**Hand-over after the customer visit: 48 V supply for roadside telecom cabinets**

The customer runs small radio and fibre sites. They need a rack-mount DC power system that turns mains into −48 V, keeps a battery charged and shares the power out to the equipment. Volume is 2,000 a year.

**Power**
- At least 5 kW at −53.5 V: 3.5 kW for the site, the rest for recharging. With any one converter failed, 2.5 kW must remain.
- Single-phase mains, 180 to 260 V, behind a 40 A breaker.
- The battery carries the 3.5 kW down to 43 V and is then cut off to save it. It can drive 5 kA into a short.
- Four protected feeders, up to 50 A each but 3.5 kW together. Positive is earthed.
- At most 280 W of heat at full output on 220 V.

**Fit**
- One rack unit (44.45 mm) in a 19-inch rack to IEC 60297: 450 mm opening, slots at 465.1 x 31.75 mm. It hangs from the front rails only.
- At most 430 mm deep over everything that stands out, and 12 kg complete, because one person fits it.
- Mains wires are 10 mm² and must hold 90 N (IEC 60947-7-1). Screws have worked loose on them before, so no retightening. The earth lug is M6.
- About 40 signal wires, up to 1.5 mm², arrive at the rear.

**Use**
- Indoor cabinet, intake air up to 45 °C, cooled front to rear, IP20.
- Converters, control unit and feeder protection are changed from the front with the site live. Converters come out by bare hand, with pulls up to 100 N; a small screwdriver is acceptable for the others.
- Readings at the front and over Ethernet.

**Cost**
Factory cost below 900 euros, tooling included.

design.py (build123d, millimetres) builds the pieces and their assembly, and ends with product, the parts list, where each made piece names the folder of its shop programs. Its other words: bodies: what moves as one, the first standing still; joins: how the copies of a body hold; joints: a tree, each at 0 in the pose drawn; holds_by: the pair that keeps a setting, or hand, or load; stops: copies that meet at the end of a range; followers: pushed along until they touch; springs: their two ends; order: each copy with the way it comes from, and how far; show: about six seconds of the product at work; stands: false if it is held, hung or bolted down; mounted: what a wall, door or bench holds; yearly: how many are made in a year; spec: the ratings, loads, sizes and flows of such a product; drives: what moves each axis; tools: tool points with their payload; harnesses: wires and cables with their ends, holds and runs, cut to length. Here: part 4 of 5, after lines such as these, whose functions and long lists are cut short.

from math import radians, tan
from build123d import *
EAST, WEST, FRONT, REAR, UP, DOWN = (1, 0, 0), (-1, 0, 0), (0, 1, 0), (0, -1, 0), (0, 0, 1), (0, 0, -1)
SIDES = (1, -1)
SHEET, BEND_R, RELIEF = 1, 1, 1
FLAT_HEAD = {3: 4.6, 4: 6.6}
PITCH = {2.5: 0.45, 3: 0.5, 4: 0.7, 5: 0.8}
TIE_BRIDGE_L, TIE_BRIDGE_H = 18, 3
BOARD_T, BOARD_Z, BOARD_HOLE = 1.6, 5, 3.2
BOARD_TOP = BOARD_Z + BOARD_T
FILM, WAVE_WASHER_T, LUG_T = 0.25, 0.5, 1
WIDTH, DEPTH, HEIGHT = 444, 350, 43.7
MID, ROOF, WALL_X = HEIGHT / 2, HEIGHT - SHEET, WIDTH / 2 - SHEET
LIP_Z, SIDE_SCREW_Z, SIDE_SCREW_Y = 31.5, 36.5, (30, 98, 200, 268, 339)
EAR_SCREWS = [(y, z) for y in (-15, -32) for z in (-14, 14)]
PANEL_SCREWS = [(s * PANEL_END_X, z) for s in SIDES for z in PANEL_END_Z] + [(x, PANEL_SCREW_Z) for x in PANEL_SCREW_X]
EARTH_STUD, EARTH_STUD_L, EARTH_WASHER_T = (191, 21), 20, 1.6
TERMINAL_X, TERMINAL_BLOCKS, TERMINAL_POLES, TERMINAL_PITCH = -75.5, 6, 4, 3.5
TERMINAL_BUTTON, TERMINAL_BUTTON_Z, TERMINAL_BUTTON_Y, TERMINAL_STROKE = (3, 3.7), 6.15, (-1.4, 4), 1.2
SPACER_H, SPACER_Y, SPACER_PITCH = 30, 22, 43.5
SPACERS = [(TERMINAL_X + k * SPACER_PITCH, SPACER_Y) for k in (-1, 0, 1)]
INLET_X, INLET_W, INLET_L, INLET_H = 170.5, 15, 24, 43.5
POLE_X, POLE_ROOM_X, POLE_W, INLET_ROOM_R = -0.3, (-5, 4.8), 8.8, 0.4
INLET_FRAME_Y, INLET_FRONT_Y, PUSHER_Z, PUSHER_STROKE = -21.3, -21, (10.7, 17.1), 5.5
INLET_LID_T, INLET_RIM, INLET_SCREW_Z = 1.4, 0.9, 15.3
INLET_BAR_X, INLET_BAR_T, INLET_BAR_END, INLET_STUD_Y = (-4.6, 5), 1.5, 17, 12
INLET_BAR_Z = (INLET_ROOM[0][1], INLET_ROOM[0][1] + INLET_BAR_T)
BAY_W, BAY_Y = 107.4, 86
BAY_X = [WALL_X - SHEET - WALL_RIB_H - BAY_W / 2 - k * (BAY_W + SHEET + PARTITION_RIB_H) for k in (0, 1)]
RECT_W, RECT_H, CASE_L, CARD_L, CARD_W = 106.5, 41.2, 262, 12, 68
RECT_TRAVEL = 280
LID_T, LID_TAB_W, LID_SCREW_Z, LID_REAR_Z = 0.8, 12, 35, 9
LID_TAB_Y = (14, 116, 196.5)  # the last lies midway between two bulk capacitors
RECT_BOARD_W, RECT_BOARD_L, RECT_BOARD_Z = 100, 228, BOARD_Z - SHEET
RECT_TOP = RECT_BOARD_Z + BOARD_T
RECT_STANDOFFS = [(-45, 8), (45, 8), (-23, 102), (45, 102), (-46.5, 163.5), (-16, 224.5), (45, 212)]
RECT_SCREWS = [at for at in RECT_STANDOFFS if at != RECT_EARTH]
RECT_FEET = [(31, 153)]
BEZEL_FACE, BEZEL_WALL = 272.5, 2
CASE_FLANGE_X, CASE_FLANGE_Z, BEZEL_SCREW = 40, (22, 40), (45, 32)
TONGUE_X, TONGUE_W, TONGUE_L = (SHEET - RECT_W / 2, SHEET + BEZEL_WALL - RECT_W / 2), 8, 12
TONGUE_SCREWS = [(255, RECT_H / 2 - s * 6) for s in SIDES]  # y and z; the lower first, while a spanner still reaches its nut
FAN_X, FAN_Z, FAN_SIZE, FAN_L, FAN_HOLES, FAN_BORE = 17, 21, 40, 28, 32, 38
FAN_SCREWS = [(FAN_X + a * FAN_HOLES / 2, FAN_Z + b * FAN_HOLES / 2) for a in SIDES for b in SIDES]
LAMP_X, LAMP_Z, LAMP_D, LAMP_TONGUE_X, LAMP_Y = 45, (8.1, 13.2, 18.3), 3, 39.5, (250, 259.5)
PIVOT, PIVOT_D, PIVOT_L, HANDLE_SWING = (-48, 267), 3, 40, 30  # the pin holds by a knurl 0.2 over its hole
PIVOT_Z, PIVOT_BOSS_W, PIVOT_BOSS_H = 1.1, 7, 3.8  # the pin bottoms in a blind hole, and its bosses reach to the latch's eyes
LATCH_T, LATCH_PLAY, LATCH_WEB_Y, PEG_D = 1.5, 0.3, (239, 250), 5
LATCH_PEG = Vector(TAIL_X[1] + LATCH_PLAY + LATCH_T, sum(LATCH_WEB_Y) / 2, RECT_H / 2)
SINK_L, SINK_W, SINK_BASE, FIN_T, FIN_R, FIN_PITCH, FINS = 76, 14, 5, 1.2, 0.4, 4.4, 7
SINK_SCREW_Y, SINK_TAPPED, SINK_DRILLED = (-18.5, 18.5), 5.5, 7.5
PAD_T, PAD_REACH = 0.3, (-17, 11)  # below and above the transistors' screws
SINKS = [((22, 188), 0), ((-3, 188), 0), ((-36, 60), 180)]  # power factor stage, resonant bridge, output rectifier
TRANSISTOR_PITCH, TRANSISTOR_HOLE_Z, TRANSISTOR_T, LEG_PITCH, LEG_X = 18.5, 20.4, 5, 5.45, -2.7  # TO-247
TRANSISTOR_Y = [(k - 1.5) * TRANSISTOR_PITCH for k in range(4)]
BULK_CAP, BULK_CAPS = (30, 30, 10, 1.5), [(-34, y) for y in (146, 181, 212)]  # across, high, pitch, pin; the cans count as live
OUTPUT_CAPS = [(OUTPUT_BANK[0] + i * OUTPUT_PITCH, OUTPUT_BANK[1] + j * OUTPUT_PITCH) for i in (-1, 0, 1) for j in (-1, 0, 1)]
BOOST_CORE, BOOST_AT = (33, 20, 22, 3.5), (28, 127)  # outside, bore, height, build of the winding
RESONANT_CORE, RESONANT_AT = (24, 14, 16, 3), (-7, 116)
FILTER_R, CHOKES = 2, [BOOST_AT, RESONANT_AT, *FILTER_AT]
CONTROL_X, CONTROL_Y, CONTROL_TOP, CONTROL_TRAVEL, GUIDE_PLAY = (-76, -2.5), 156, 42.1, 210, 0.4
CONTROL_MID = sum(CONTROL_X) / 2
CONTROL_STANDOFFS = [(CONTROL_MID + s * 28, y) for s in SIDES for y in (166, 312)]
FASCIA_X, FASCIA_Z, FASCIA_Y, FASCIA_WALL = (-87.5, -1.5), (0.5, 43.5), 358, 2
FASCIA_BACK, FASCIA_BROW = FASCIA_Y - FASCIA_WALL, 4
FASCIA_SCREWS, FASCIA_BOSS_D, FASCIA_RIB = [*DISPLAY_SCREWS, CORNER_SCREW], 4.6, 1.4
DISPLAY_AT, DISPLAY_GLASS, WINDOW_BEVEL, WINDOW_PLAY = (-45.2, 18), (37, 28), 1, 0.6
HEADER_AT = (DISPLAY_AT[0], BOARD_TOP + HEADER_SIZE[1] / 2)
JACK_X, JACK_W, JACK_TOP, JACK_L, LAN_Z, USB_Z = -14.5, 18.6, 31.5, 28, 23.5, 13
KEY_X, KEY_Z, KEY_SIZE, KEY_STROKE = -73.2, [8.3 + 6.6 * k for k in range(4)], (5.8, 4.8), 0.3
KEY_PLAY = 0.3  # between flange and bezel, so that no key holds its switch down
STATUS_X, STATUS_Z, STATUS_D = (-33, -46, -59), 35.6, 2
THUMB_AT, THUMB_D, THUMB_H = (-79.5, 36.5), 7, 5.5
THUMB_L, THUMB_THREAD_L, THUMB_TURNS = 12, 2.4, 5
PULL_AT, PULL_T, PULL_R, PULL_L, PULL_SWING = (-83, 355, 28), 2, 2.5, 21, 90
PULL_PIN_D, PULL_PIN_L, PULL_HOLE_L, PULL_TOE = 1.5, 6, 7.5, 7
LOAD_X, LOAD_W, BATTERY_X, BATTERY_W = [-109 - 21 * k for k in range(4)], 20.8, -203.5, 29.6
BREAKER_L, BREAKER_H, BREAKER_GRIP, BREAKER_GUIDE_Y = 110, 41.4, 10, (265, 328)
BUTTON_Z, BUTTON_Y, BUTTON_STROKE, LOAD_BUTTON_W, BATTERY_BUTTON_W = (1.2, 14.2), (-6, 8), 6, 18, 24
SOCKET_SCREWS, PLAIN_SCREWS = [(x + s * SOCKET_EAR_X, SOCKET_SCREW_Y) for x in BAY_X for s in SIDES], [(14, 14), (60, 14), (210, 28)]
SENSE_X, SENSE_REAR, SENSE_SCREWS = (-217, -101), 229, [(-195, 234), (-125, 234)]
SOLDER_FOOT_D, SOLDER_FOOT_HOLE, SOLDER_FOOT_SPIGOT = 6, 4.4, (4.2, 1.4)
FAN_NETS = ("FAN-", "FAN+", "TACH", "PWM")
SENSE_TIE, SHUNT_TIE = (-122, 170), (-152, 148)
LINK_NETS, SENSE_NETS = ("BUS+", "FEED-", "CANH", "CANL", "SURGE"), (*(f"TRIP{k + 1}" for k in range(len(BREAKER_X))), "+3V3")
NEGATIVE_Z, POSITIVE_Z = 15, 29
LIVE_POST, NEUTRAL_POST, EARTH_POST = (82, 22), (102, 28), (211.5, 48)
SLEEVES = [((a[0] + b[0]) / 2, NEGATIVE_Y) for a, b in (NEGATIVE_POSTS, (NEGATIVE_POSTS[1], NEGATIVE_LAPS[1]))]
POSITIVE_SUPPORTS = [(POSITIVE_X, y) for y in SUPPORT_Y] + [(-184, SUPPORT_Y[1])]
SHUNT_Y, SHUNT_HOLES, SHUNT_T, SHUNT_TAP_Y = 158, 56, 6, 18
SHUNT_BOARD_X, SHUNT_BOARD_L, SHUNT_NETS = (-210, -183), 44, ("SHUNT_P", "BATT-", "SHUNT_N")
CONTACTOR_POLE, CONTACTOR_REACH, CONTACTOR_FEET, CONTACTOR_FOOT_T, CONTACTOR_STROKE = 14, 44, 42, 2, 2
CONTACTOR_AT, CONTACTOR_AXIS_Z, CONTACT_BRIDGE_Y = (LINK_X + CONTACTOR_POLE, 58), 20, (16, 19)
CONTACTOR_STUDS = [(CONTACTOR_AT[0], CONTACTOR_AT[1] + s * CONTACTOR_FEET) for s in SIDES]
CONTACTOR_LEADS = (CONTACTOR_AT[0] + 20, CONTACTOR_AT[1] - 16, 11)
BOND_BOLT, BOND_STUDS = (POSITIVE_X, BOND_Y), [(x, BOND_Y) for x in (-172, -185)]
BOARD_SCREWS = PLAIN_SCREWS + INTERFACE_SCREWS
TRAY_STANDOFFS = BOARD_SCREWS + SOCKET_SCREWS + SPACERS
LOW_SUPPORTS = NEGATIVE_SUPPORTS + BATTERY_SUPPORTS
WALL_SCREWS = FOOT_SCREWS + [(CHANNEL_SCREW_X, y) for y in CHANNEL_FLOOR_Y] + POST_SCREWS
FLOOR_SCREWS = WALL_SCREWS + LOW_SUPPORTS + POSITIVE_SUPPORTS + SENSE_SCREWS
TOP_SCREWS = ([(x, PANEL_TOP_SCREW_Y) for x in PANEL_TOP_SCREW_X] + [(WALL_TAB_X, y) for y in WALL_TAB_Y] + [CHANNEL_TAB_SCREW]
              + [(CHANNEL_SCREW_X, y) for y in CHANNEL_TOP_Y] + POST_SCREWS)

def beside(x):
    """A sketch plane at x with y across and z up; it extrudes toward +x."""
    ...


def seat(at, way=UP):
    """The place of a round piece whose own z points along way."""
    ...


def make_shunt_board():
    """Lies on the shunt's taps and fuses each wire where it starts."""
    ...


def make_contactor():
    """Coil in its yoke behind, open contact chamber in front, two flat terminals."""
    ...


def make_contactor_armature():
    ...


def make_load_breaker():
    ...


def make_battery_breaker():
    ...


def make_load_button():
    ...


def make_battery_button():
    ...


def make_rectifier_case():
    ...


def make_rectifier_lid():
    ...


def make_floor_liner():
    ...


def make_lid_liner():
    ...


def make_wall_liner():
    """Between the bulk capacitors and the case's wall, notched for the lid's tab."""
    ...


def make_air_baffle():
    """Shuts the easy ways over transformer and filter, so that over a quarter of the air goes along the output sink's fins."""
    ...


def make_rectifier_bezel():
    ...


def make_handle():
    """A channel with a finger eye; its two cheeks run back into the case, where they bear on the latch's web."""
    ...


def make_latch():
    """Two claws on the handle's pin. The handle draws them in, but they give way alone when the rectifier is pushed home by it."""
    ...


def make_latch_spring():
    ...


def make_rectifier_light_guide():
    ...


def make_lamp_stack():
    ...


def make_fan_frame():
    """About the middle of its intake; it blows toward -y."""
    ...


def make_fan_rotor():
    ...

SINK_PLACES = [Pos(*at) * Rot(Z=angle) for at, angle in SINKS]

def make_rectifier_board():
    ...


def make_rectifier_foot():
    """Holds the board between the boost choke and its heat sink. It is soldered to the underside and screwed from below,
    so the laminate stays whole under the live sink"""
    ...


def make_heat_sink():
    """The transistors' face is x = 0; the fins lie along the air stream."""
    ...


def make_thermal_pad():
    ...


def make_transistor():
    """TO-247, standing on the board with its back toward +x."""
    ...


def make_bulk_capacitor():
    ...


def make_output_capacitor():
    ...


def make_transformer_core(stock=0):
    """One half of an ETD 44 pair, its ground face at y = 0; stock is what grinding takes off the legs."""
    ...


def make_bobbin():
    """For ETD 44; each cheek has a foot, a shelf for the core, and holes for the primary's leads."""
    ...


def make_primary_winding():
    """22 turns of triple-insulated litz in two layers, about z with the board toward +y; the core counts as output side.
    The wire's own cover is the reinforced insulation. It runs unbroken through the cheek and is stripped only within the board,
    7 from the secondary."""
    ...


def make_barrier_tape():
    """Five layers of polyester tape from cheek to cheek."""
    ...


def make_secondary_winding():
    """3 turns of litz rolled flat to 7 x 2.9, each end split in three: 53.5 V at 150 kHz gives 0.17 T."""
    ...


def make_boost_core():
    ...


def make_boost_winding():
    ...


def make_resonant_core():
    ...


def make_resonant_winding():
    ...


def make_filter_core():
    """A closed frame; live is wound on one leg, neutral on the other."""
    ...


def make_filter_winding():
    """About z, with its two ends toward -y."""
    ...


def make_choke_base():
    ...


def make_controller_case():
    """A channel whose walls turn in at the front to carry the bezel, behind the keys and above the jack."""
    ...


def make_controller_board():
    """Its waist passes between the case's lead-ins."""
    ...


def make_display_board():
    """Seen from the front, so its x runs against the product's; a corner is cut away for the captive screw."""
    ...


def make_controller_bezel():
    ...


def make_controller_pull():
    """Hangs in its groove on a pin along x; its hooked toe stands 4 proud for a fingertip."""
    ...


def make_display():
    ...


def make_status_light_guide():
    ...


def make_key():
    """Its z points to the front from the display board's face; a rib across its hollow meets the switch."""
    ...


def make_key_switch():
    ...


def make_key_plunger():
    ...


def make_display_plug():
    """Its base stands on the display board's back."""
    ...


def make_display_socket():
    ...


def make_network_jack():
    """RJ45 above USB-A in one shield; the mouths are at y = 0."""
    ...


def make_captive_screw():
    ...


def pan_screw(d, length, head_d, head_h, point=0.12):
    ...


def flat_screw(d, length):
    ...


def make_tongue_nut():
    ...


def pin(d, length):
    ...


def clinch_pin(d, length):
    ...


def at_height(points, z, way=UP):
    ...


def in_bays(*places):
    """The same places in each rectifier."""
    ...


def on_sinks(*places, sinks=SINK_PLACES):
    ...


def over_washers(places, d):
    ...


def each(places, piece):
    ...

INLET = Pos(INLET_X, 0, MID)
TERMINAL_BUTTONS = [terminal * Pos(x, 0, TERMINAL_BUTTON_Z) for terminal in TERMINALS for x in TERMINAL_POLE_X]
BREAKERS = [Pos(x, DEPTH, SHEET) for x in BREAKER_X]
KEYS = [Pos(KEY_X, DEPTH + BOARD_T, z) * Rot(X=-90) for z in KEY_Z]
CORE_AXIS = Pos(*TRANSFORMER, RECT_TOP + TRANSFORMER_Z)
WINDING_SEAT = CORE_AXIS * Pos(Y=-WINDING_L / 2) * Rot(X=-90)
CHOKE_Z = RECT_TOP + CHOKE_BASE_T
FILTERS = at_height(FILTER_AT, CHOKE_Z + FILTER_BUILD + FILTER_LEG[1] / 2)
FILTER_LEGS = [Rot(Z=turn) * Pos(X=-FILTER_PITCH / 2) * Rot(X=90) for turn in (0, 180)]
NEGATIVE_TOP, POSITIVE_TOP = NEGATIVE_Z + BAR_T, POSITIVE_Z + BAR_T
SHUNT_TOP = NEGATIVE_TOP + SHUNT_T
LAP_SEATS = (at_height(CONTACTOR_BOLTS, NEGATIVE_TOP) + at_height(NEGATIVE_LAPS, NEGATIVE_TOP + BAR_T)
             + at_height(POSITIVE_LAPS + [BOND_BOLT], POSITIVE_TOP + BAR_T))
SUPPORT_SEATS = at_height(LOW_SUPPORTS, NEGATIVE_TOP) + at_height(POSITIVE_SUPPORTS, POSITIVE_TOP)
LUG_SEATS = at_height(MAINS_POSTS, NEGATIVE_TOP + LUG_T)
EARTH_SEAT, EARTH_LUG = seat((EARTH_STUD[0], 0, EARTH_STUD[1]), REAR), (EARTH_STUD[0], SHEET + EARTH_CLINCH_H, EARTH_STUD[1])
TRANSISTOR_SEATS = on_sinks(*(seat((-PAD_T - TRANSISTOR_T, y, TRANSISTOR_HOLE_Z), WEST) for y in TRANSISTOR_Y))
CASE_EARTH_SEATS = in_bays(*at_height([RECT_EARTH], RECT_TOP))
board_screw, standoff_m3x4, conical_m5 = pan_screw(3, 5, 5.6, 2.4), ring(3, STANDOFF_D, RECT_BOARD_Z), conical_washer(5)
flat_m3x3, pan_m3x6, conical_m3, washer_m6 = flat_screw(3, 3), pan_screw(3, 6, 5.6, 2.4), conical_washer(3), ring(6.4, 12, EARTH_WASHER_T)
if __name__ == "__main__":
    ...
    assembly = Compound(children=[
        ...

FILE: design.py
        Pos(Z=SHUNT_TOP) * make_shunt_board(),  # Shunt board-1
        Pos(*CONTACTOR_AT, SHEET) * make_contactor(),  # Contactor-1
        Pos(*CONTACTOR_AT, SHEET) * make_contactor_armature(),  # Contactor armature-1
        *each(BREAKERS[:-1], make_load_breaker()),  # Load breaker
        *each(BREAKERS[:-1], make_load_button()),  # Load button
        BREAKERS[-1] * make_battery_breaker(),  # Battery breaker-1
        BREAKERS[-1] * make_battery_button(),  # Battery button-1

        *each(in_bays(), make_rectifier_case()),  # Rectifier case
        *each(in_bays(), make_rectifier_lid()),  # Rectifier lid
        *each(in_bays(Pos(Z=SHEET)), make_floor_liner()),  # Floor liner
        *each(in_bays(Pos(Z=RECT_H - LID_T - FILM)), make_lid_liner()),  # Lid liner
        *each(in_bays(beside(SHEET - RECT_W / 2).location), make_wall_liner()),  # Wall liner
        *each(in_bays(), make_air_baffle()),  # Air baffle
        *each(in_bays(*at_height(RECT_STANDOFFS, 0)), standoff_m3x4),  # Rectifier standoff
        *each(in_bays(*(seat((s * RECT_W / 2, y, LID_SCREW_Z), (s, 0, 0)) for s in SIDES for y in LID_TAB_Y)), flat_m3x3),  # Lid screw
        *each(in_bays(), make_rectifier_bezel()),  # Rectifier bezel
        *each(in_bays(seat((BEZEL_SCREW[0], CASE_L + BEZEL_WALL, BEZEL_SCREW[1]), FRONT)), board_screw),  # Bezel screw
        *each(in_bays(*(seat((-RECT_W / 2, *at), WEST) for at in TONGUE_SCREWS)), flat_screw(3, 8)),  # Tongue screw
        *each(in_bays(*(seat((TONGUE_X[1], *at), EAST) for at in TONGUE_SCREWS)), make_tongue_nut()),  # Tongue nut
        *each(in_bays(), make_handle()),  # Handle
        *each(in_bays(Pos(*PIVOT, PIVOT_Z + PIVOT_L) * Rot(X=180)), pin(PIVOT_D, PIVOT_L)),  # Handle pin
        *each(in_bays(), make_latch()),  # Latch
        *each(in_bays(seat(LATCH_PEG, EAST) * Pos(Z=-LATCH_T)), clinch_pin(PEG_D, 5)),  # Latch peg
        *each(in_bays(seat(LATCH_PEG, EAST)), make_latch_spring()),  # Latch spring
        *each(in_bays(Pos(LAMP_X, BEZEL_FACE - BEZEL_WALL) * Rot(Y=-90)), make_rectifier_light_guide()),  # Rectifier light guide
        *each(in_bays(Pos(X=LAMP_X)), make_lamp_stack()),  # Lamp stack
        *each(in_bays(Pos(FAN_X, CASE_L, FAN_Z)), make_fan_frame()),  # Fan frame
        *each(in_bays(Pos(FAN_X, CASE_L, FAN_Z)), make_fan_rotor()),  # Fan rotor
        *each(in_bays(*(seat((x, CASE_L - FAN_L, z), REAR) for x, z in FAN_SCREWS)), pan_screw(2.9, 35, 5.5, 2.4, 0.8)),  # Fan screw
        *each(in_bays(Pos(Z=RECT_BOARD_Z)), make_rectifier_board()),  # Rectifier board
        *each(in_bays(*at_height(RECT_SCREWS, RECT_TOP)), board_screw),  # Rectifier screw
        *each(in_bays(*at_height(RECT_FEET, SHEET)), make_rectifier_foot()),  # Rectifier foot
        *each(in_bays(*at_height(RECT_FEET, 0, DOWN)), flat_m3x3),  # Foot screw
        *each(CASE_EARTH_SEATS, conical_m3),  # Case earth washer
        *each(over_washers(CASE_EARTH_SEATS, 3), pan_m3x6),  # Case earth screw
        *each(on_sinks(), make_heat_sink()),  # Heat sink
        *each(on_sinks(Pos(Z=TRANSISTOR_HOLE_Z) * beside(-PAD_T).location), make_thermal_pad()),  # Thermal pad
        *each(on_sinks(*(Pos(Y=y) for y in TRANSISTOR_Y), sinks=SINK_PLACES[:2]), make_transistor()),  # Transistor
        *each(on_sinks(*(Pos(Y=y) for y in TRANSISTOR_Y), sinks=SINK_PLACES[2:]), make_transistor()),  # Output transistor
        *each(TRANSISTOR_SEATS, conical_m3),  # Transistor washer
        *each(over_washers(TRANSISTOR_SEATS, 3), pan_screw(3, 10, 5.6, 2.4)),  # Transistor screw
        *each(on_sinks(*(seat((SINK_BASE / 2, y, -BOARD_T), DOWN) for y in SINK_SCREW_Y)), pan_screw(2.5, 6, 5, 2.1)),  # Sink screw
        *each(in_bays(*at_height(BULK_CAPS, RECT_TOP)), make_bulk_capacitor()),  # Bulk capacitor
        *each(in_bays(*at_height(OUTPUT_CAPS, RECT_TOP)), make_output_capacitor()),  # Output capacitor
        *each(in_bays(CORE_AXIS), make_bobbin()),  # Bobbin
        *each(in_bays(CORE_AXIS, CORE_AXIS * Rot(Z=180)), make_transformer_core()),  # Transformer core
        *each(in_bays(WINDING_SEAT), make_primary_winding()),  # Primary winding
        *each(in_bays(WINDING_SEAT), make_barrier_tape()),  # Barrier tape
        *each(in_bays(WINDING_SEAT), make_secondary_winding()),  # Secondary winding
        *each(in_bays(Pos(*BOOST_AT, CHOKE_Z)), make_boost_core()),  # Boost core
        *each(in_bays(Pos(*BOOST_AT, CHOKE_Z)), make_boost_winding()),  # Boost winding
        *each(in_bays(Pos(*RESONANT_AT, CHOKE_Z)), make_resonant_core()),  # Resonant core
        *each(in_bays(Pos(*RESONANT_AT, CHOKE_Z)), make_resonant_winding()),  # Resonant winding
        *each(in_bays(*FILTERS), make_filter_core()),  # Filter core
        *each(in_bays(*(core * leg for core in FILTERS for leg in FILTER_LEGS)), make_filter_winding()),  # Filter winding
        *each(in_bays(*(Pos(*at, RECT_TOP) for at in CHOKES)), make_choke_base()),  # Choke base

        Pos() * make_controller_case(),  # Controller case-1
        *each(at_height(CONTROL_STANDOFFS, SHEET), standoff_m3x4),  # Controller standoff
        Pos(Z=BOARD_Z) * make_controller_board(),  # Controller board-1
        *each(at_height(CONTROL_STANDOFFS, BOARD_TOP), board_screw),  # Controller screw
        Pos(JACK_X, FASCIA_Y) * make_network_jack(),  # Network jack-1
        Pos(HEADER_AT[0], DEPTH, HEADER_AT[1]) * make_display_socket(),  # Display socket-1
        Pos(HEADER_AT[0], DEPTH, HEADER_AT[1]) * make_display_plug(),  # Display plug-1
        Plane((0, DEPTH, 0), WEST, FRONT).location * make_display_board(),  # Display board-1
        Pos(DISPLAY_AT[0], DEPTH + BOARD_T, DISPLAY_AT[1]) * Rot(X=-90) * make_display(),  # Display-1
        Pos() * make_controller_bezel(),  # Controller bezel-1
        *each([seat((x, DEPTH - SHEET, z), REAR) for x, z in FASCIA_SCREWS], pan_screw(2.2, 7, 4.2, 1.8, 0.8)),  # Display screw
        *each([INLET * seat((0, SHEET, s * INLET_SCREW_Z), FRONT) for s in SIDES], pan_screw(2.2, 6.5, 4.2, 1.8, 0.8)),  # Inlet screw
        Pos(0, FASCIA_BACK, STATUS_Z) * make_status_light_guide(),  # Status light guide-1
        *each(KEYS, make_key()),  # Key
        *each(KEYS, make_key_switch()),  # Key switch
        *each(KEYS, make_key_plunger()),  # Key plunger
        Pos(PULL_AT) * make_controller_pull(),  # Controller pull-1
        seat((FASCIA_X[0] + 1, *PULL_AT[1:]), EAST) * pin(PULL_PIN_D, PULL_PIN_L),  # Pull pin-1
        seat((THUMB_AT[0], FASCIA_Y, THUMB_AT[1]), FRONT) * make_captive_screw(),  # Captive screw-1
    ])


# The product

def made(material, finish, *names, **more):
    return {name: {"folder": name.lower().replace(" ", "_"), "material": material, "finish": finish, **more} for name in names}


def bought(what, *names, **more):
    return {name: {"bought": what, **more} for name in names}


def thread(d, start, end, male=False):
    return {"male": male, "d": d, "pitch": PITCH[d], "from": start, "to": end}


def own_screw(kind, d, length, *names, start=0):
    return bought(f"{kind} screw M{d}x{length}, cross recess, with locking patch", *names, material="steel", finish="zinc steel",
                  threads=[thread(d, (0, 0, -start), (0, 0, -length), male=True)])


def thin_head_screw(d, length, *names):
    return own_screw("thin-head countersunk", d, length, *names, start=(FLAT_HEAD[d] - d) / 2)


def spring_washer(size, *names):
    return bought(f"spring washer {size}", *names, material="steel", finish="zinc steel")


def named(name, last, first=1):
    return [f"{name}-{k}" for k in range(first, last + 1)]


def share(name, count, n):
    """The copies that belong to the n-th of several like units."""
    return named(name, count * n, count * (n - 1) + 1)


def put(copies, way=None, travel=50):
    step = {"put": [copies] if isinstance(copies, str) else copies}
    return {**step, "from": way, "travel": travel} if way else step


def bolted(joint, last, first=1):
    """Washers, then their screws, from above."""
    return [put(named(f"{joint} {kind}", last, first), UP) for kind in ("washer", "screw")]


def wound(copy):
    return {"put": [copy], "in_place": "wound"}


def group(name, *steps):
    return {"group": name, "steps": list(steps)}


def joined(copies, other, how):
    return [[copy, other, how] for copy in ([copies] if isinstance(copies, str) else copies)]


def members(step):
    return [copy for inner in step["steps"] for copy in members(inner)] if "group" in step else [c for c in step["put"] if c[0] != "@"]


def rectifier_chokes(n):
    """Core, windings and base of each choke in rectifier n."""
    cores = [f"Boost core-{n}", f"Resonant core-{n}", *share("Filter core", 2, n)]
    windings = [[f"Boost winding-{n}"], [f"Resonant winding-{n}"], share("Filter winding", 2, 2 * n - 1), share("Filter winding", 2, 2 * n)]
    return list(zip(cores, windings, share("Choke base", len(CHOKES), n)))


def rectifier_transistors(n):
    """The four on each heat sink of rectifier n."""
    return [share("Transistor", 4, 2 * n - 1), share("Transistor", 4, 2 * n), share("Output transistor", 4, n)]


def handle_axis(x):
    return x + PIVOT[0], BAY_Y + PIVOT[1], MID

def rectifier_order(n):
    sinks, chokes = range(len(SINKS) * (n - 1) + 1, len(SINKS) * n + 1), rectifier_chokes(n)
    half_a, half_b = share("Transformer core", 2, n)
    power_stage = group(
        f"power stage {n}",
        put(f"Rectifier board-{n}"),
        put(share("Rectifier foot", len(RECT_FEET), n), DOWN, 10),
        *(group(f"sink {k}", put(f"Heat sink-{k}"),
                *(put(copies, way, 15) for copies in (f"Thermal pad-{k}", transistors, share("Transistor washer", 4, k), share("Transistor screw", 4, k))))
          for k, transistors, way in zip(sinks, rectifier_transistors(n), (EAST if angle else WEST for _, angle in SINKS))),
        *(put(f"@sink {k}", UP) for k in sinks),
        put(share("Sink screw", 2 * len(SINKS), n), DOWN, 10),
        group(f"transformer {n}", put(f"Bobbin-{n}"), wound(f"Primary winding-{n}"), wound(f"Barrier tape-{n}"), wound(f"Secondary winding-{n}"),
              put(half_a, FRONT), put(half_b, REAR)),
        put(f"@transformer {n}", UP),
        *(group(f"choke {n}.{k}", put(core), *map(wound, windings), put(base, DOWN, 10)) for k, (core, windings, base) in enumerate(chokes, 1)),
        *(put(f"@choke {n}.{k + 1}", UP) for k in range(len(chokes))),
        put([*share("Bulk capacitor", len(BULK_CAPS), n), *share("Output capacitor", len(OUTPUT_CAPS), n), f"Lamp stack-{n}"], UP))
    front = group(
        f"front {n}",
        put(f"Rectifier bezel-{n}"),
        put(f"Rectifier light guide-{n}", REAR, 25),
        put([f"Fan frame-{n}", f"Fan rotor-{n}"], REAR),
        put(share("Fan screw", len(FAN_SCREWS), n), REAR))
    return group(
        f"rectifier {n}",
        put(f"Rectifier case-{n}"),
        put(share("Rectifier standoff", len(RECT_STANDOFFS), n), DOWN, 12),
        put([f"Floor liner-{n}", f"Wall liner-{n}"], UP),
        power_stage, put(f"@power stage {n}", UP),
        put(share("Rectifier screw", len(RECT_SCREWS), n), UP), *bolted("Case earth", n, n),
        put(share("Foot screw", len(RECT_FEET), n), DOWN, 10),
        group(f"claws {n}", put(f"Latch-{n}"), put(f"Latch peg-{n}", WEST, 15)), {"put": [f"@claws {n}"], "path": [(6, 0, 0), (0, 0, 45)]},
        front, put(f"@front {n}", FRONT),
        put(f"Bezel screw-{n}", FRONT, 20),
        *(put(f"Tongue {kind}-{k}", way, 10) for k in (2 * n - 1, 2 * n) for kind, way in (("screw", WEST), ("nut", EAST))),
        put(f"Handle-{n}", FRONT),
        put(f"Handle pin-{n}", UP),
        put(f"Latch spring-{n}", UP),  # squeezed, it goes over the latch's peg and into the arm's seat
        group(f"lid {n}", put(f"Rectifier lid-{n}"), put(f"Lid liner-{n}", DOWN), put(f"Air baffle-{n}", DOWN)), put(f"@lid {n}", UP),
        put(share("Lid screw", len(LID_TAB_Y), 2 * n - 1), EAST, 10), put(share("Lid screw", len(LID_TAB_Y), 2 * n), WEST, 10))


def rectifier_joins(n):
    halves, chokes = share("Transformer core", 2, n), rectifier_chokes(n)
    coils = [f"Primary winding-{n}", f"Secondary winding-{n}", *(winding for _, windings, _ in chokes for winding in windings)]
    soldered = [*sum(rectifier_transistors(n), []), *coils, f"Lamp stack-{n}", *share("Rectifier foot", len(RECT_FEET), n),
                *share("Bulk capacitor", len(BULK_CAPS), n), *share("Output capacitor", len(OUTPUT_CAPS), n)]
    return [*joined(share("Rectifier standoff", len(RECT_STANDOFFS), n), f"Rectifier case-{n}", "press"),
            [f"Handle pin-{n}", f"Rectifier bezel-{n}", "press"], [f"Rectifier light guide-{n}", f"Rectifier bezel-{n}", "glue"],
            *joined([f"Floor liner-{n}", f"Wall liner-{n}"], f"Rectifier case-{n}", "glue"), [f"Lid liner-{n}", f"Rectifier lid-{n}", "glue"],
            *joined(soldered, f"Rectifier board-{n}", "solder"),
            [f"Air baffle-{n}", f"Lid liner-{n}", "glue"], [f"Latch peg-{n}", f"Latch-{n}", "press"],
            *joined([f"Primary winding-{n}", *halves, f"Rectifier board-{n}"], f"Bobbin-{n}", "glue"), [*halves, "glue"],
            *joined([f"Primary winding-{n}", f"Secondary winding-{n}"], f"Barrier tape-{n}", "glue"),
            *(join for core, windings, base in chokes for winding in windings for join in joined([core, base], winding, "glue"))]


def slide(name, on, at, axis, travel, **more):
    return {"name": name, "type": "slide", "on": on, "moves": name, "at": at, "axis": axis, "range": [0, travel], **more}


def stops(joint, travel, home, end, start=0):
    return [{"joint": joint, "at": start, "between": home}, {"joint": joint, "at": travel, "between": end}]


BAYS = list(enumerate(BAY_X, 1))
WAYS = [(f"load breaker {k}", f"Load button-{k}", f"Load breaker-{k}", x) for k, x in enumerate(LOAD_X, 1)]
WAYS.append(("battery breaker", "Battery button-1", "Battery breaker-1", BATTERY_X))
LEAVES = ("Inlet spring", "Middle leaf", "Inner leaf")
CLAMPS = [("neutral clamp", "Neutral pusher-1", 1, 1), ("live clamp", "Live pusher-1", 2, -1)]
SUPPORTS = len(SUPPORT_SEATS)
TRAY_INSERTS = named("Tray standoff", len(TRAY_STANDOFFS)) + named("Stud", len(CONTACTOR_STUDS)) + named("Link stud", len(BOND_STUDS))
INSULATORS = named("Low insulator", len(LOW_SUPPORTS)) + named("High insulator", len(POSITIVE_SUPPORTS))
SIGNALS = list(enumerate(TERMINAL_BUTTONS, 1))
BLACK, SLATE, FLAG = "#15161a paint", "#26303d plastic", "#1c6b48 plastic"
FAN = "fan 12 V 7 W, 40x40x28, with brushless motor on ball bearings, 15000 rpm"
CONTACTOR = "DC contactor 150 A 80 V, solenoid coil 48 V 4 W"
LOAD_BREAKER, BATTERY_BREAKER = (f"plug-in DC circuit breaker {amps} A 80 V 6 kA, push-pull, with auxiliary contact" for amps in (63, 100))
TERMINAL = "push-in spring terminal block, 4 poles, pitch 3.5, 160 V 8 A"
TACT_SWITCH = "tact switch 4.5x4.5x2.6, 12 V 50 mA"

ORDER = [
    put("Tray-1"),
    put(TRAY_INSERTS, DOWN, 15),  # clinched before coating
    put(["Bay partition-1", "End partition-1", "Channel-1", "Breaker post-1", "Backplane liner-1"], UP),
    put(named("Floor screw", len(WALL_SCREWS)), DOWN, 10),
    put("Front cover-1", UP, 20),  # all tabs are peened now, with a gauge block in each bay and no board in the chassis
    *(group(f"insulator {k}", put(pillar), put(f"Foot insert-{k}", DOWN, 10), put(f"Head insert-{k}", UP, 10))
      for k, pillar in enumerate(INSULATORS, 1)),
    *(put(f"@insulator {k + 1}", UP) for k in range(SUPPORTS)),
    put(named("Floor screw", len(WALL_SCREWS) + SUPPORTS)[-SUPPORTS:], DOWN, 10),
    group("backplane", put("Backplane-1"), put(named("Rectifier socket", 2), FRONT, 10), put(named("Short post", 5) + named("Tall post", 2), UP, 10)),
    put("@backplane", UP), put(named("Bay grille", 2), UP), put(named("Socket screw", len(SOCKET_SCREWS)), UP),
    group("interface", put("Interface board-1"), put("Controller socket-1", FRONT, 10),
          *(put([f"Terminal block-{k + 1}", *share("Terminal button", TERMINAL_POLES, k + 1)], UP, 15) for k in range(TERMINAL_BLOCKS)),
          put(named("Board stacker", 2), UP, 15)),
    {"put": ["@interface"], "path": [(0, 0, 12), (0, -25, 0), (0, 0, 50)]},  # its socket goes in under the front cover
    group("sense board", put("Sense board-1"), put(named("Solder foot", len(SENSE_SCREWS)), DOWN, 10)),
    put("@sense board", UP), put(named("Floor screw", len(FLOOR_SCREWS))[-len(SENSE_SCREWS):], DOWN, 10),
    put(named("Board screw", len(BOARD_SCREWS)) + named("Board spacer", len(SPACERS)), UP),
    group("upper terminals", put("Terminal board-1"),
          *(put([f"Terminal block-{k + 1}", *share("Terminal button", TERMINAL_POLES, k + 1)], DOWN, 15)
            for k in range(TERMINAL_BLOCKS, 2 * TERMINAL_BLOCKS))),
    put("@upper terminals", UP, 20),
    put(named("Board screw", len(BOARD_SCREWS + SPACERS))[-len(SPACERS):], UP, 15),
    put(["Contactor-1", "Contactor armature-1"], UP), put(named("Stud washer", 2), UP), put(named("Stud nut", 2), UP),
    group("negative bar", put("Negative bar-1"), put(named("Clinch nut", 2), DOWN, 5)), put("@negative bar", UP),
    group("battery bar", put("Battery bar-1"), put("Clinch nut-3", DOWN, 5)),
    group("link bar", put("Link bar-1"), put("Clinch nut-4", DOWN, 5)),
    *({"put": [bar], "path": [(0, 0, 10), (3, 0, 0), (0, 0, 40)]} for bar in ("@battery bar", "@link bar")),  # in under the wall's tabs
    group("negative collector", put("Negative collector-1"), put(named("Bar sleeve", len(SLEEVES)), EAST, 260)), put("@negative collector", UP),
    put("Shunt-1", UP), put("Shunt board-1", UP),
    *bolted("Bar", 4), *bolted("Post", 2), *bolted("Shunt", 2), *bolted("Sense", 2), *bolted("Support", len(LOW_SUPPORTS)),
    group("positive bar", put("Positive bar-1"), put(named("Clinch nut", 7, 5), DOWN, 5)), put("@positive bar", UP),
    put(["Positive collector-1", "Earth link-1"], UP), *(put(named(f"Link {kind}", len(BOND_STUDS)), UP) for kind in ("washer", "nut")),
    *bolted("Bar", len(LAP_SEATS), 5), *bolted("Post", 4, 3), *bolted("Support", SUPPORTS, len(LOW_SUPPORTS) + 1),
    group("rear panel", put("Rear panel-1"), *(put(f"Earth {name}-1", FRONT, 25) for name in ("clinch nut", "lug washer", "stud")),
          *(put(f"Earth {name}-1", REAR, 25) for name in ("washer", "spring washer", "nut")),
          group("inlet", put("Inlet housing-1"),
                {"put": ["Neutral pusher-1", "Live pusher-1"], "path": [(0, PUSHER_STROKE / 2, 0), (20, 0, 0)]},
                *(put(named(leaf, 2), EAST, 20) for leaf in LEAVES),  # a jig holds them squeezed while the cages go over them
                *(group(f"inlet bar {k}", put(bar), put(f"Stud-{k + 2}", way, 15))
                  for k, bar, way in ((1, "Inlet bar-1", DOWN), (2, "Live inlet bar-1", UP))),
                put("@inlet bar 1", EAST, 20), put("@inlet bar 2", EAST, 20), put("Inlet lid-1", EAST, 10)),
          put("@inlet", REAR), put(named("Inlet screw", 2), FRONT, 30),
          *(put(f"{name}-{k}", way, 10) for k, way in ((3, UP), (4, DOWN)) for name in ("Stud washer", "Stud nut"))),
    put("@rear panel", REAR),
    put(named("Panel screw", len(PANEL_SCREWS)), REAR, 10),
    *bolted("Lug", len(LUG_SEATS)),
    group("service cover", put("Service cover-1"), put(named("Key pin", 2), UP, 10), put("Cover liner-1", DOWN, 20)),
    put("@service cover", UP, 20),
    put(named("Top screw", len(TOP_SCREWS)), UP, 10),
    group("bonding ear", put("Rack ear-1"), put("Bonding nut-1", FRONT, 10)),
    *(step for n, ear, way in ((1, "@bonding ear", EAST), (2, "Rack ear-2", WEST)) for step in (
        put(share("Side screw", len(SIDE_SCREW_Y), n), way, 10), put(ear, way, 10), put(share("Ear screw", len(EAR_SCREWS), n), way, 30))),
    put("Bonding washer-1", FRONT), put("Bonding screw-1", FRONT),
    *(put([case, button], FRONT, BREAKER_L + 10) for _, button, case, _ in WAYS),
]
CONTROLLER = group(
    "controller",
    put("Controller case-1"), put(named("Controller standoff", len(CONTROL_STANDOFFS)), DOWN, 10),
    group("fascia", put("Controller bezel-1"), put("Controller pull-1", FRONT, 10), put("Pull pin-1", WEST, 10),
          put("Captive screw-1", FRONT, 15), put(["Status light guide-1", *named("Key", len(KEYS))], REAR, 15),
          group("display board", put("Display board-1"), put("Display plug-1", REAR, 10), put("Display-1", FRONT, 10),
                *(put([f"Key switch-{k + 1}", f"Key plunger-{k + 1}"], FRONT, 10) for k in range(len(KEYS)))),
          put("@display board", REAR, 15)),
    put("@fascia", FRONT, 20), put(named("Display screw", len(FASCIA_SCREWS)), REAR, 220),
    group("controller board", put("Controller board-1"), put(["Network jack-1", "Display socket-1"], UP, 10)),
    {"put": ["@controller board"], "path": [(0, -12, 0), (0, 0, 50)]}, put(named("Controller screw", len(CONTROL_STANDOFFS)), UP))
ORDER += [CONTROLLER, put("@controller", FRONT, CONTROL_TRAVEL + 10)]
ORDER += [step for n, _ in BAYS for step in (  # on the way, the partition swings the sprung claws aside
    rectifier_order(n), put(f"@rectifier {n}", FRONT, RECT_TRAVEL + 10))]

BODIES = {
    **{f"handle {n}": [f"Handle-{n}"] for n, _ in BAYS},
    **{f"latch {n}": [f"Latch-{n}", f"Latch peg-{n}"] for n, _ in BAYS},
    **{f"fan {n}": [f"Fan rotor-{n}"] for n, _ in BAYS},
    **{f"key {k + 1}": [f"Key-{k + 1}", f"Key plunger-{k + 1}"] for k in range(len(KEYS))},
    **{name: [button] for name, button, _, _ in WAYS + CLAMPS},
    **{f"terminal {k}": [f"Terminal button-{k}"] for k, _ in SIGNALS},
    "captive screw": ["Captive screw-1"], "controller pull": ["Controller pull-1"], "contactor": ["Contactor armature-1"],
}
MODULES = {unit["group"]: [copy for copy in members(unit) if not any(copy in body for body in BODIES.values())]
           for unit in (*(rectifier_order(n) for n, _ in BAYS), CONTROLLER)}


def wire_end(on, by, at, out, row, **more):
    return {"on": on, "by": by, "at": at, "out": out, "row": row, **more}


def plug(board, ref):
    return {"board": board, "ref": ref}


def floor_tie(at, along):
    return {"tie": "Tray-1", "at": (*at, SHEET + TIE_BRIDGE_H + 2), "along": along}


def harness(name, after, a, b, way, *wires, cover=None, tie=None):
    """Wires pin to pin between two ends: each a net, a size with its colour, and amps."""
    run = ["a", *way, "b"]
    return {"name": name, "after": after, "ends": {"a": a, "b": b}, "runs": [{"via": run, "cover": cover} if cover else run],
            "holds": {"tie": floor_tie(*tie)} if tie else {},
            "wires": [[net, f"a.{k}", f"b.{k}", *rest] for k, (net, *rest) in enumerate(wires, 1)]}


# Supplies
#   Mains 220 V AC, 28 A (36 A at 176 V): inlet, Live and Neutral wires, backplane, a fuse in each rectifier.
#   -53.5 V DC, 110 A: an 80 A fuse in each rectifier, backplane posts, bars, breakers. Battery 100 A: its breaker, shunt, contactor.
#   -53.5 V DC, 0.5 A for controller, relays and contactor coil, from either side of the contactor: fused on the backplane
#   (System link) and on the shunt board (Shunt sense), and joined by diodes on the interface board.
#   12 V DC, 0.9 A: each rectifier's auxiliary converter; both of the fan's leads are fused.
# Loads and sensors
#   Fans: speed output and tachometer input of their rectifier board, by the Fan leads.
#   Contactor coil: driver on the interface board, by the Coil leads.
#   Shunt and the breakers' auxiliary contacts: inputs of the interface board, by Shunt sense and Breaker sense.
#   Temperature, humidity and alarm lines end at the signal terminals.
HARNESSES = [
    harness("Neutral", "Inlet screw-2",
            wire_end("Inlet bar-1", "ring M4", (INLET_X + POLE_X, INLET_STUD_Y, MID + INLET_BAR_Z[1]), WEST, UP, mm2=10),  # narrow-tongue lug
            wire_end("Short post-4", "ring M5", (*NEUTRAL_POST, NEGATIVE_TOP), EAST, UP, after="@rear panel"),
            [52], ("N", "10 mm2 blue 600 V", 36)),
    harness("Live", "Inlet screw-2",
            wire_end("Live inlet bar-1", "ring M4", (INLET_X + POLE_X, INLET_STUD_Y, MID - INLET_BAR_Z[1]), WEST, DOWN, mm2=10),
            wire_end("Short post-3", "ring M5", (*LIVE_POST, NEGATIVE_TOP), (1, -0.3, 0), UP, after="@rear panel"),
            [68], ("L", "10 mm2 brown 600 V", 36)),
    harness("Earth", "Earth clinch nut-1",
            wire_end("Earth clinch nut-1", "ring M6", EARTH_LUG, EAST, FRONT),
            wire_end("Short post-5", "ring M5", (*EARTH_POST, NEGATIVE_TOP), (0.25, -1, 0), UP, after="@rear panel"),
            [39], ("PE", "6 mm2 green-yellow")),
    harness("System link", "Contactor-1", plug("Backplane-1", "J10"), plug("Interface board-1", "J10"),
            [65], *zip(LINK_NETS, ("AWG22 red", "AWG22 blue", "AWG24 yellow", "AWG24 green", "AWG24 white"), (0.5, 0.5, 0.03, 0.03, 0.001)),
            cover="twisted"),
    harness("Coil leads", "Contactor-1", wire_end("Contactor-1", "lead", CONTACTOR_LEADS, EAST, FRONT), plug("Interface board-1", "J11"),
            [45], ("BUS+", "AWG22 red", 0.1), ("COIL", "AWG22 black", 0.1)),
    harness("Breaker sense", "Contactor-1", plug("Sense board-1", "J1"), plug("Interface board-1", "J12"),
            [75, "tie", 70], *((net, "AWG26 red" if net == "+3V3" else "AWG26 white", 0.002) for net in SENSE_NETS), cover="sleeve", tie=(SENSE_TIE, REAR)),
    harness("Shunt sense", "Shunt board-1", plug("Shunt board-1", "J3"), plug("Interface board-1", "J13"),  # twisted inside the sleeve
            [50, "tie", 80], *zip(SHUNT_NETS, ("AWG24 red", "AWG24 blue", "AWG24 black"), (0.001, 0.5, 0.001)), cover="sleeve", tie=(SHUNT_TIE, EAST)),
    *(harness(f"Fan leads {n}", f"@front {n}",
              wire_end(f"Fan frame-{n}", "lead", (x + FAN_X + FAN_SIZE / 2, BAY_Y + CASE_L - FAN_L + 8, SHEET + FAN_Z + 10), EAST, FRONT),
              plug(f"Rectifier board-{n}", "J2"),
              [30], *zip(FAN_NETS, ("AWG26 black", "AWG26 red", "AWG26 yellow", "AWG26 blue"), (0.6, 0.6, 0.001, 0.001)))
      for n, x in BAYS),
]

product = {
    "name": "1U rack-mount -48 V 6 kW telecom DC power system",
    "yearly": 2000,
    "pieces": {
        **made("galvanised steel DX51D", BLACK, "Tray", "Front cover", "Service cover", "Rear panel", "Channel"),
        **made("galvanised steel DX51D", BLACK, "Bay partition", "End partition", set=True),
        **made("steel DC01", BLACK, "Rack ear"),
        **made("aluminium 6063-T6", BLACK, "Breaker post"),
        **made("galvanised steel DX51D", "zinc steel", "Rectifier case", "Rectifier lid", "Controller case"),
        **made("PA6 V0", "#9a9ea8 plastic", "Inlet housing", "Inlet lid"),
        **made("PA6 V0", "#2f8fe0 plastic", "Neutral pusher", folder="inlet_pusher"),
        **made("PA6 V0", "black plastic", "Live pusher", folder="inlet_pusher"),
        **made("stainless spring steel 301", "stainless steel", *LEAVES, flexible=True),
        **made("copper ETP", "tin", "Inlet bar", "Short post", "Tall post", "Negative bar", "Positive bar", "Battery bar", "Link bar",
               "Negative collector", "Positive collector", "Earth link", "Live inlet bar"),
        **made("FR4", "green plastic", "Backplane", "Interface board", "Terminal board", "Sense board", "Rectifier board",
               "Controller board", "Display board", "Shunt board"),
        **made("PC V0", "black plastic", "Backplane liner", "Floor liner", "Wall liner", "Lid liner", "Air baffle"),
        **made("insulation winding", "#e0c030 plastic", "Barrier tape"),
        **made("PC V0", "clear", "Cover liner"),
        **made("PBT-GF30 V0", "#a02820 plastic", "Low insulator", "High insulator"),
        **made("PBT-GF30 V0", "black plastic", "Bobbin", "Bay grille"),
        **made("PC-ABS V0", SLATE, "Rectifier bezel"),
        **made("PC-ABS V0", SLATE, "Controller bezel",
               threads=[thread(3, (THUMB_AT[0], FASCIA_Y, THUMB_AT[1]), (THUMB_AT[0], FASCIA_BACK, THUMB_AT[1]))]),
        **made("PC", "clear", "Rectifier light guide", "Status light guide"),
        **made("PC-ABS V0", "#d5d7e2 plastic", "Key"),
        **made("stainless steel 304", "stainless steel", "Handle"),
        **made("steel DC01", "zinc steel", "Latch"),
        **made("steel DC01", "blackened steel", "Controller pull"),
        **made("stainless steel 304", "stainless steel", "Latch spring"),
        **made("aluminium 6063-T6", "aluminium", "Heat sink"),
        **made("G10 laminate", "#c9c27a plastic", "Choke base"),
        **made("silicone", "grey rubber", "Thermal pad"),  # ceramic-filled, on glass cloth
        **made("ceramic ferrite MnZn", "#303030 plastic", "Transformer core", "Filter core"),
        **made("powder core iron", "#303030 plastic", "Boost core", "Resonant core"),  # iron-silicon and carbonyl iron
        **made("copper winding", "copper", "Primary winding", "Secondary winding", "Boost winding", "Resonant winding", "Filter winding"),
        **bought(FAN, "Fan frame", material="PBT", finish="black plastic", grams=34),
        **bought(FAN, "Fan rotor", material="PBT", finish="black plastic", grams=14),
        **bought(CONTACTOR, "Contactor", material="PA6-GF30", finish="black plastic", grams=310,
                 threads=[thread(5, (s * CONTACTOR_POLE, CONTACTOR_REACH, NEGATIVE_Z - SHEET),
                                 (s * CONTACTOR_POLE, CONTACTOR_REACH, NEGATIVE_Z - SHEET - 7)) for s in SIDES]),
        **bought(CONTACTOR, "Contactor armature", material="copper", finish="copper", grams=28),
        **bought(LOAD_BREAKER, "Load breaker", material="PA6-GF30", finish="#1b1c22 plastic", grams=135),
        **bought(LOAD_BREAKER, "Load button", material="PA6", finish="#24252a plastic", inside=FLAG, grams=4),
        **bought(BATTERY_BREAKER, "Battery breaker", material="PA6-GF30", finish="#1b1c22 plastic", grams=205),
        **bought(BATTERY_BREAKER, "Battery button", material="PA6", finish="#24252a plastic", inside=FLAG, grams=5),
        **bought(TERMINAL, "Terminal block", material="PA6", finish="#2b2e36 plastic", grams=2.4),
        **bought(TERMINAL, "Terminal button", material="PA6", finish="white plastic", grams=0.07),
        **bought(TACT_SWITCH, "Key switch", material="PA6", finish="black plastic", grams=0.1),
        **bought(TACT_SWITCH, "Key plunger", material="PA6", finish="black plastic", grams=0.02),
        **bought("manganin shunt 150 A 25 mV", "Shunt", material="brass", finish="brass", grams=52,
                 threads=[thread(3, (0, s * SHUNT_TAP_Y, SHUNT_T), (0, s * SHUNT_TAP_Y, 0)) for s in SIDES]),
        **bought("adhesive-lined heat-shrink sleeve 19x85, 600 V 125 C", "Bar sleeve", material="polyolefin", finish="#1f4fb0 plastic", grams=2),
        **bought("straddle-mount power card edge socket 68 x 1.6 with screw ears, 250 V 70 A", "Rectifier socket", material="PBT", finish="black plastic", grams=22),
        **bought("straddle-mount card edge socket 2x16, pitch 2.54, 3 A", "Controller socket", material="PBT", finish="black plastic", grams=9),
        **bought("board stacking connector 2x6, pitch 2.54, 30 high", "Board stacker", material="PBT", finish="black plastic", grams=2.5),
        **bought("right-angle board socket 2x8, pitch 2", "Display socket", material="PBT", finish="black plastic", grams=1),
        **bought("board-to-board plug connector 2x8, pitch 2", "Display plug", material="PBT", finish="black plastic", grams=0.4),
        **bought("shielded RJ45 jack over USB-A socket", "Network jack", material="brass", finish="nickel", inside="black plastic", grams=12),
        **bought("graphic LCD module 1.6 inch, 3.3 V 0.2 W", "Display", material="glass", finish="#0a5aa8 plastic", grams=7),
        **bought("three-level LED indicator 3 mm, 2 V 20 mA", "Lamp stack", material="PA6", finish="black plastic", grams=1),
        **bought("silicon carbide power FET TO-247, 650 V 40 mOhm 28 nC, 6 W", "Transistor", material="epoxy", finish="black plastic", grams=6),
        **bought("power MOSFET TO-247, 100 V 1.7 mOhm, 6 W", "Output transistor", material="epoxy", finish="black plastic", grams=6),
        **bought("electrolytic capacitor 330 uF 450 V 105 C, 30x30", "Bulk capacitor", material="aluminium", finish="#3a2418 plastic", grams=32),
        **bought("hybrid polymer capacitor 180 uF 63 V 125 C, 10x16", "Output capacitor", material="aluminium", finish="aluminium", grams=2),
        **bought("hexagon spacer M3x30, male-female", "Board spacer", material="brass", finish="brass",
                 threads=[thread(3, (0, 0, 0), (0, 0, -6), male=True), thread(3, (0, 0, SPACER_H), (0, 0, SPACER_H - 7))]),
        **bought("solder-in spacer M3x4", "Solder foot", material="steel", finish="tin",
                 threads=[thread(3, (0, 0, SHEET - BOARD_Z), (0, 0, SOLDER_FOOT_SPIGOT[1]))]),
        **bought("surface-mount spacer M3x3", "Rectifier foot", material="steel", finish="tin",
                 threads=[thread(3, (0, 0, 0), (0, 0, RECT_BOARD_Z - SHEET))]),
        **bought(f"knurled captive thumb screw M3x{THUMB_L}", "Captive screw", material="steel", finish="nickel",
                 threads=[thread(3, (0, 0, THUMB_THREAD_L - THUMB_L), (0, 0, -THUMB_L), male=True)]),
        **thin_head_screw(3, 5, "Floor screw", "Top screw"),
        **thin_head_screw(3, 3, "Side screw", "Lid screw", "Foot screw"),
        **thin_head_screw(3, 8, "Tongue screw"),
        **thin_head_screw(4, 4, "Ear screw"),
        **own_screw("truss head", 3, 5, "Panel screw"),
        **bought("ISO7045 M2.5x6 with locking patch", "Sink screw"),
        **bought("ISO7045 M3x5 with locking patch", "Board screw", "Rectifier screw", "Bezel screw", "Controller screw"),
        **bought("ISO7045 M3x6", "Sense screw", "Case earth screw"),
        **bought("ISO7045 M3x10 with locking patch", "Socket screw"),
        **bought("ISO7045 M3x10", "Transistor screw"),
        **bought("ISO7045 M4x8", "Support screw"),
        **bought("ISO7045 M5x10", "Bar screw", "Lug screw"),
        **bought("ISO7045 M5x12", "Post screw"),
        **bought("ISO7045 M5x14", "Shunt screw"),
        **bought("ISO7045 M6x6", "Bonding screw"),
        **bought("TAPPING 2.2x6.5", "Inlet screw"),
        **bought("TAPPING 2.2x7", "Display screw"),
        **bought("TAPPING 2.9x35", "Fan screw"),
        **bought("ISO10511 M3", "Tongue nut"),
        **bought("ISO4032 M4", "Stud nut"),
        **bought("ISO4032 M5", "Link nut"),
        **bought("ISO4032 M6", "Earth nut"),
        **bought("ISO7089 M6", "Earth washer", "Bonding washer"),
        **bought("DIN137 M4", "Support washer"),
        **spring_washer("DIN 6796 M3", "Sense washer", "Case earth washer", "Transistor washer"),
        **spring_washer("DIN 6796 M4", "Stud washer"),
        **spring_washer("DIN 6796 M5", "Bar washer", "Post washer", "Shunt washer", "Lug washer", "Link washer"),
        **spring_washer("DIN 6796 M6", "Earth lug washer"),
        **spring_washer("DIN 127 M6", "Earth spring washer"),
        **bought("CLINCH M5", "Clinch nut"),
        **bought("CLINCH M6", "Earth clinch nut", "Bonding nut"),
        **bought("STUD M4x10", "Stud"),
        **bought("STUD M5x12", "Link stud"),
        **bought(f"ISO4017 M6x{EARTH_STUD_L}", "Earth stud"),
        **bought("STANDOFF M3x5", "Tray standoff"),
        **bought("STANDOFF M3x4", "Rectifier standoff", "Controller standoff"),
        **bought("INSERT M3x4", "Foot insert"),
        **bought("INSERT M4x5", "Head insert"),
        **bought("hinge pin 3x40, knurled at one end", "Handle pin", material="steel", finish="zinc steel"),
        **bought("slotted spring pin ISO 8752 1.5x6", "Pull pin", material="steel", finish="blackened steel"),
        **bought("flush self-clinching pin 3x5", "Key pin", material="steel", finish="zinc steel"),
        **bought("flush self-clinching pin 5x5", "Latch peg", material="steel", finish="zinc steel"),
    },
    "bodies": {"subrack": ["Tray-1"], **MODULES, **BODIES},
    "joins": [
        *joined(TRAY_INSERTS, "Tray-1", "press"),
        ["Earth clinch nut-1", "Rear panel-1", "press"], ["Bonding nut-1", "Rack ear-1", "press"],
        *(join for sheet in ("Tray-1", "Front cover-1") for join in joined(["Bay partition-1", "End partition-1"], sheet, "stake")),
        *joined(named("Key pin", 2), "Service cover-1", "press"),
        ["Backplane liner-1", "Tray-1", "glue"], ["Cover liner-1", "Service cover-1", "glue"],
        *joined(named("Bar sleeve", len(SLEEVES)), "Negative collector-1", "glue"),
        ["Stud-3", "Inlet bar-1", "press"], ["Stud-4", "Live inlet bar-1", "press"],
        ["Inlet lid-1", "Inlet housing-1", "weld"],
        *joined(named("Rectifier socket", 2), "Backplane-1", "solder"),
        *joined(named("Short post", 5) + named("Tall post", 2), "Backplane-1", "press"),
        *joined(named("Solder foot", len(SENSE_SCREWS)), "Sense board-1", "solder"),
        # A stacker is a socket on the lower board and a header on the upper, which pull apart
        *joined(share("Terminal block", TERMINAL_BLOCKS, 1) + named("Board stacker", 2) + ["Controller socket-1"], "Interface board-1", "solder"),
        *joined(share("Terminal block", TERMINAL_BLOCKS, 2) + named("Board stacker", 2), "Terminal board-1", "solder"),
        # The inserts are knurled and set in hot
        *(join for k, pillar in enumerate(INSULATORS, 1) for join in joined([f"Foot insert-{k}", f"Head insert-{k}"], pillar, "press")),
        *joined(named("Clinch nut", 2), "Negative bar-1", "press"), *joined(named("Clinch nut", 7, 5), "Positive bar-1", "press"),
        ["Clinch nut-3", "Battery bar-1", "press"], ["Clinch nut-4", "Link bar-1", "press"],
        *joined([case for _, _, case, _ in WAYS], "Front cover-1", "snap"),
        *joined(named("Controller standoff", len(CONTROL_STANDOFFS)), "Controller case-1", "press"),
        *joined(["Network jack-1", "Display socket-1"], "Controller board-1", "solder"),
        *joined(["Display-1", "Display plug-1", *named("Key switch", len(KEYS))], "Display board-1", "solder"),
        ["Pull pin-1", "Controller bezel-1", "press"], ["Status light guide-1", "Controller bezel-1", "glue"],
        *(join for n, _ in BAYS for join in rectifier_joins(n)),
    ],
    "joints": [
        # The claws are clear after 4 degrees, but the hand pulls only from the handle's stop
        *(joint for n, x in BAYS for joint in (
            slide(f"rectifier {n}", "subrack", (x, DEPTH, MID), FRONT, RECT_TRAVEL, comes_out=True, after={f"handle {n}": HANDLE_SWING}),
            *({"name": lever, "type": "hinge", "on": f"rectifier {n}", "moves": lever,
               "at": handle_axis(x), "axis": UP, "range": [0, HANDLE_SWING]} for lever in (f"handle {n}", f"latch {n}")),
            {"name": f"fan {n}", "type": "hinge", "on": f"rectifier {n}", "moves": f"fan {n}",
             "at": (x + FAN_X, BAY_Y + CASE_L - FAN_L / 2, SHEET + FAN_Z), "axis": FRONT})),
        slide("controller", "subrack", (CONTROL_MID, DEPTH, MID), FRONT, CONTROL_TRAVEL, comes_out=True, after={"captive screw": 360 * THUMB_TURNS}),
        # The thread is the channel's; once out of it, the screw slides freely as far as the bezel's keeper thread
        {"name": "captive screw", "type": "screw", "on": "controller", "moves": "captive screw",
         "at": (THUMB_AT[0], FASCIA_Y, THUMB_AT[1]), "axis": FRONT, "pitch": 0.5, "range": [0, 360 * THUMB_TURNS]},
        {"name": "controller pull", "type": "hinge", "on": "controller", "moves": "controller pull",
         "at": PULL_AT, "axis": EAST, "range": [0, PULL_SWING], "holds_by": "hand"},
        # Over its play the key moves alone, without the switch's plunger
        *(slide(f"key {k}", "controller", (KEY_X, FASCIA_Y, z), REAR, KEY_STROKE, range=[-KEY_PLAY, KEY_STROKE]) for k, z in enumerate(KEY_Z, 1)),
        *(slide(name, "subrack", (x, DEPTH, SHEET + sum(BUTTON_Z) / 2), REAR, BUTTON_STROKE, holds_by=[button, case]) for name, button, case, x in WAYS),
        *(slide(name, "subrack", (INLET_X + POLE_X, INLET_FRONT_Y, MID + s * sum(PUSHER_Z) / 2), FRONT, PUSHER_STROKE) for name, _, _, s in CLAMPS),
        *(slide(f"terminal {k}", "subrack", tuple(place.position), FRONT, TERMINAL_STROKE) for k, place in SIGNALS),
        slide("contactor", "subrack", (*CONTACTOR_AT, SHEET + CONTACTOR_AXIS_Z), FRONT, CONTACTOR_STROKE),
    ],
